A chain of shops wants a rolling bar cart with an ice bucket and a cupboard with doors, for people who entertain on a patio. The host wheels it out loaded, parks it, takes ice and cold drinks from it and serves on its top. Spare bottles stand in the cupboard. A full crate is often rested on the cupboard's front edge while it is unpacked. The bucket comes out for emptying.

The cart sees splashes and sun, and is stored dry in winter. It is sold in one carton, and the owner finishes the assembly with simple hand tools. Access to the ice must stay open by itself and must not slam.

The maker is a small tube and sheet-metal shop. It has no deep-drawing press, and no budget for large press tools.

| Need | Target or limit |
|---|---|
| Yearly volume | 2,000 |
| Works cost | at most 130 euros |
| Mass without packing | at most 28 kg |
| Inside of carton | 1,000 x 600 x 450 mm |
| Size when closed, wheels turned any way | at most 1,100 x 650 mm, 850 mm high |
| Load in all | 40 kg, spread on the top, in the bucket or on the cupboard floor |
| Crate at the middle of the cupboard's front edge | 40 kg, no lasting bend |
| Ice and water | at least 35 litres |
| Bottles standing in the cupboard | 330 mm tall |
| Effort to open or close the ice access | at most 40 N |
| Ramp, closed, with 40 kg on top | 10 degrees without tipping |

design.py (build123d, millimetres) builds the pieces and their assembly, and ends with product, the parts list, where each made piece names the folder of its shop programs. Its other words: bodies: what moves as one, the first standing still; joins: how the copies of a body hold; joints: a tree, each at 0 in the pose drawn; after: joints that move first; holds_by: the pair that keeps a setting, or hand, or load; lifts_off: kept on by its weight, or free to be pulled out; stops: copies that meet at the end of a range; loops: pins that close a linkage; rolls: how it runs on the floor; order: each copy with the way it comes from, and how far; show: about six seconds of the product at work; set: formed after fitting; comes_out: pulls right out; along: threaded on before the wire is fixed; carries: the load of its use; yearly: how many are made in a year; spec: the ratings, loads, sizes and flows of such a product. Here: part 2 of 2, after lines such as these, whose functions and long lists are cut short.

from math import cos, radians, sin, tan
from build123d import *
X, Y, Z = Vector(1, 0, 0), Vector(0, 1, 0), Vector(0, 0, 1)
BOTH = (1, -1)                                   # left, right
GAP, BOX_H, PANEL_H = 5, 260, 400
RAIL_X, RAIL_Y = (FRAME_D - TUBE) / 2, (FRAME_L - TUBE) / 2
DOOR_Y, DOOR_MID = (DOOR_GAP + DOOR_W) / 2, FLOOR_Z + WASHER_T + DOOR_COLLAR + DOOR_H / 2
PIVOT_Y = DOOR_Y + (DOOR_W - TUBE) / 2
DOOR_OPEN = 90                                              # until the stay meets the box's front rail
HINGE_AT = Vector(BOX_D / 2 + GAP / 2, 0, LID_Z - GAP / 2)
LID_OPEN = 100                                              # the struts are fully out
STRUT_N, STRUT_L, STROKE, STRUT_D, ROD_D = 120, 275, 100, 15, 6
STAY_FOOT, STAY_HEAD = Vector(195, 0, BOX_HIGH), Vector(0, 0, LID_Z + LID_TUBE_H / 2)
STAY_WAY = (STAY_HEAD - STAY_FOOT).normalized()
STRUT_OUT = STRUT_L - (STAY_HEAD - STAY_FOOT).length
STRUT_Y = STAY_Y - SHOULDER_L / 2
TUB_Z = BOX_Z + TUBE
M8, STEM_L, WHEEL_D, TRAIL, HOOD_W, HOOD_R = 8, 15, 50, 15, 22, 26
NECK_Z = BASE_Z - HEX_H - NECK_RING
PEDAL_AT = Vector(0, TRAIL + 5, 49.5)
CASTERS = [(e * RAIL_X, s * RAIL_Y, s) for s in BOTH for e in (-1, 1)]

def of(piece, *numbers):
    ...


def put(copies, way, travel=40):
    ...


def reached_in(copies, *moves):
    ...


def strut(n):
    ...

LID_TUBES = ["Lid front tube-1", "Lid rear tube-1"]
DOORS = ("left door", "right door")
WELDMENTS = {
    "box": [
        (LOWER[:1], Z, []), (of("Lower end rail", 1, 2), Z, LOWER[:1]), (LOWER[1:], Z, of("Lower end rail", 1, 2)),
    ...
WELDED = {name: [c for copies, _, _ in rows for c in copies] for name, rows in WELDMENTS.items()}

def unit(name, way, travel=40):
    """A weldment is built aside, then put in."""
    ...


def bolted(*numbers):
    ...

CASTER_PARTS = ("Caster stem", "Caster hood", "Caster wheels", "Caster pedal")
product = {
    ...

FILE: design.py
    "bodies": {
        "frame": ["Lower front rail-1"],
        "lid": WELDED["lid"] + of("Lid pad", 1, 2, 3, 4) + of("Hinge lid leaf", 1, 2) + of("Lid rivet", 1, 2, 3, 4)
        + of("Strut screw", 3, 4),
        **{name: WELDED[name] + of("Door bush", 2 * n - 1, 2 * n) for n, name in enumerate(DOORS, 1)},
        "bucket": WELDED["bucket"],
        **{f"{body} {n}": [copy] for n in (1, 2) for body, copy in zip(("strut", "rod"), strut(n))},
        **{f"{body} {n}": [f"{piece}-{n}"] for n in (1, 2, 3, 4) for body, piece in zip(("swivel", "wheel", "brake"), CASTER_PARTS[1:])},
    },

    "joins": [
        *[[a, b, "weld"] for rows in WELDMENTS.values() for copies, _, others in rows for a in copies for b in others],
        *[join for n in (1, 2) for join in ([f"Magnet-{n}", "Door stop-1", "glue"], [f"End plug-{n}", "Floor front rail-1", "press"],
                                            [f"Stop plug-{n}", "Door stop-1", "press"])],
        *[[f"Door bush-{n}", f"Hinge stile-{(n + 1) // 2}", "press"] for n in (1, 2, 3, 4)],
        *[[f"Guide plug-{n}", f"Bucket guide-{n}", "press"] for n in (1, 2, 3, 4)],
        *[[f"Lid pad-{n}", LID_TUBES[(n - 1) // 2], "glue"] for n in (1, 2, 3, 4)],
        # Blind rivets, pulled from the hinge's side
        *[[f"Box rivet-{n}", "Top rear rail-1", "stake"] for n in (1, 2, 3, 4)],
        *[[f"Lid rivet-{n}", "Lid rear tube-1", "stake"] for n in (1, 2, 3, 4)],
    ],
    "joints": [
        {"name": "lid", "type": "hinge", "on": "frame", "moves": "lid", "at": HINGE_AT, "axis": Y, "range": [0, LID_OPEN],
         "holds_by": strut(1)},
        *[joint for n, s in enumerate(BOTH, 1) for joint in (
            {"name": f"rod {n}", "type": "hinge", "on": "frame", "moves": f"rod {n}", "at": STAY_FOOT + Y * s * STRUT_Y, "axis": Y},
            {"name": f"strut {n}", "type": "slide", "on": f"rod {n}", "moves": f"strut {n}", "at": STAY_FOOT + Y * s * STRUT_Y, "axis": STAY_WAY,
             "range": [STRUT_OUT - STROKE, STRUT_OUT]})],
        *[{"name": name, "type": "hinge", "on": "frame", "moves": name, "at": [-RAIL_X, s * PIVOT_Y, DOOR_MID], "axis": -s * Z,
           "range": [0, DOOR_OPEN], "holds_by": [f"Magnet-{n}", f"Door rail-{2 * n - 1}"]}
          for n, name, s in zip((1, 2), DOORS, BOTH)],
        # Lifted out freely by hand; rails and guides locate its rim only when it is down
        {"name": "bucket", "type": "slide", "on": "frame", "moves": "bucket", "at": [0, 0, TUB_Z], "axis": Z, "range": [0, BOX_H],
         "after": {"lid": LID_OPEN}, "lifts_off": True, "comes_out": True, "holds_by": "hand"},
        # A pedal locks its wheels inside the caster, and the twin wheels turn as one
        *[joint for n, (x, y, s) in enumerate(CASTERS, 1) for joint in (
            {"name": f"swivel {n}", "type": "hinge", "on": "frame", "moves": f"swivel {n}", "at": [x, y, NECK_Z], "axis": Z},
            {"name": f"wheel {n}", "type": "hinge", "on": f"swivel {n}", "moves": f"wheel {n}", "at": [x, y + s * TRAIL, WHEEL_D / 2], "axis": X},
            {"name": f"brake {n}", "type": "hinge", "on": f"swivel {n}", "moves": f"brake {n}", "at": [x, y + s * PEDAL_AT.Y, PEDAL_AT.Z],
             "axis": -s * X, "range": [0, 30], "holds_by": [f"Caster pedal-{n}", f"Caster hood-{n}"]})],
    ],
    "loops": [{"between": [f"strut {n}", "lid"], "at": STAY_HEAD + Y * s * STRUT_Y, "axis": Y} for n, s in enumerate(BOTH, 1)],
    "stops": [
        {"joint": "lid", "at": 0, "between": ["Lid pad-1", "Top front rail-1"]},
        {"joint": "lid", "at": LID_OPEN, "between": strut(1)},
        {"joint": "bucket", "at": 0, "between": ["Bucket trough-1", "Cross bar-1"]},
        *[stop for n, name in enumerate(DOORS, 1) for stop in (
            {"joint": name, "at": 0, "between": [f"Door rail-{2 * n - 1}", "Door stop-1"]},
            {"joint": name, "at": DOOR_OPEN, "between": [f"Door stay-{n}", "Lower front rail-1"]})],
    ],
    "rolls": {"along": Y, "wheels": [[f"wheel {n}", f"Caster wheels-{n}"] for n in (1, 2, 3, 4)]},
    "order": [
        *unit("box", Z), *unit("handle", -Y),
        *[reached_in(of(piece, 17, 18), 40 * Y, -BOX_H * Z) for piece in ("Washer", "Bolt")],
        *unit("bucket", Z, BOX_H), *unit("lid", Z), put(of("Box rivet", 1, 2, 3, 4), X),
        *[reached_in(of("Strut screw", n), -s * 20 * Y, -300 * Z) for n, s in enumerate(BOTH, 1)],
        *unit("left side", -Z), *[reached_in(of(piece, 1, 2), -40 * Z, -60 * Y) for piece in ("Washer", "Bolt")],
        *unit("right side", -Z), *[reached_in(of(piece, 3, 4), -40 * Z, 60 * Y) for piece in ("Washer", "Bolt")],
        *unit("back", X), *bolted(5, 6, 9, 10, 11, 12),
        *unit("left door", -Z), *unit("right door", -Z), put(of("Plastic washer", 1, 2), -Z),
        *unit("floor", -Z), *bolted(7, 8, 13, 14, 15, 16, 19, 20),
        *[put([f"{piece}-{n}" for piece in CASTER_PARTS], -Z) for n in (1, 2, 3, 4)],
    ],
    "show": [
        {"move": {"roll": 250, "swivel 1": 180, "swivel 2": 180}, "seconds": 1.2},
        {"move": {f"brake {n}": 30 for n in (1, 2, 3, 4)}, "seconds": 0.3},
        {"move": {"lid": LID_OPEN, "left door": DOOR_OPEN, "right door": DOOR_OPEN}, "seconds": 1.5},
        {"move": {"bucket": BOX_H}, "seconds": 1},
        {"move": {"bucket": 0}, "seconds": 1},
        {"move": {"lid": 0, "left door": 0, "right door": 0}, "seconds": 1.5},
    ],
    # The rating is 45 kg in all, spread, in any of these places
    "carries": [{"on": ["Lid top-1"], "newtons": 450}, {"on": ["Bucket trough-1"], "newtons": 450}, {"on": ["Floor skin-1"], "newtons": 450}],
    "spec": {"size": [500, 965, 770], "grams": 23500},
}
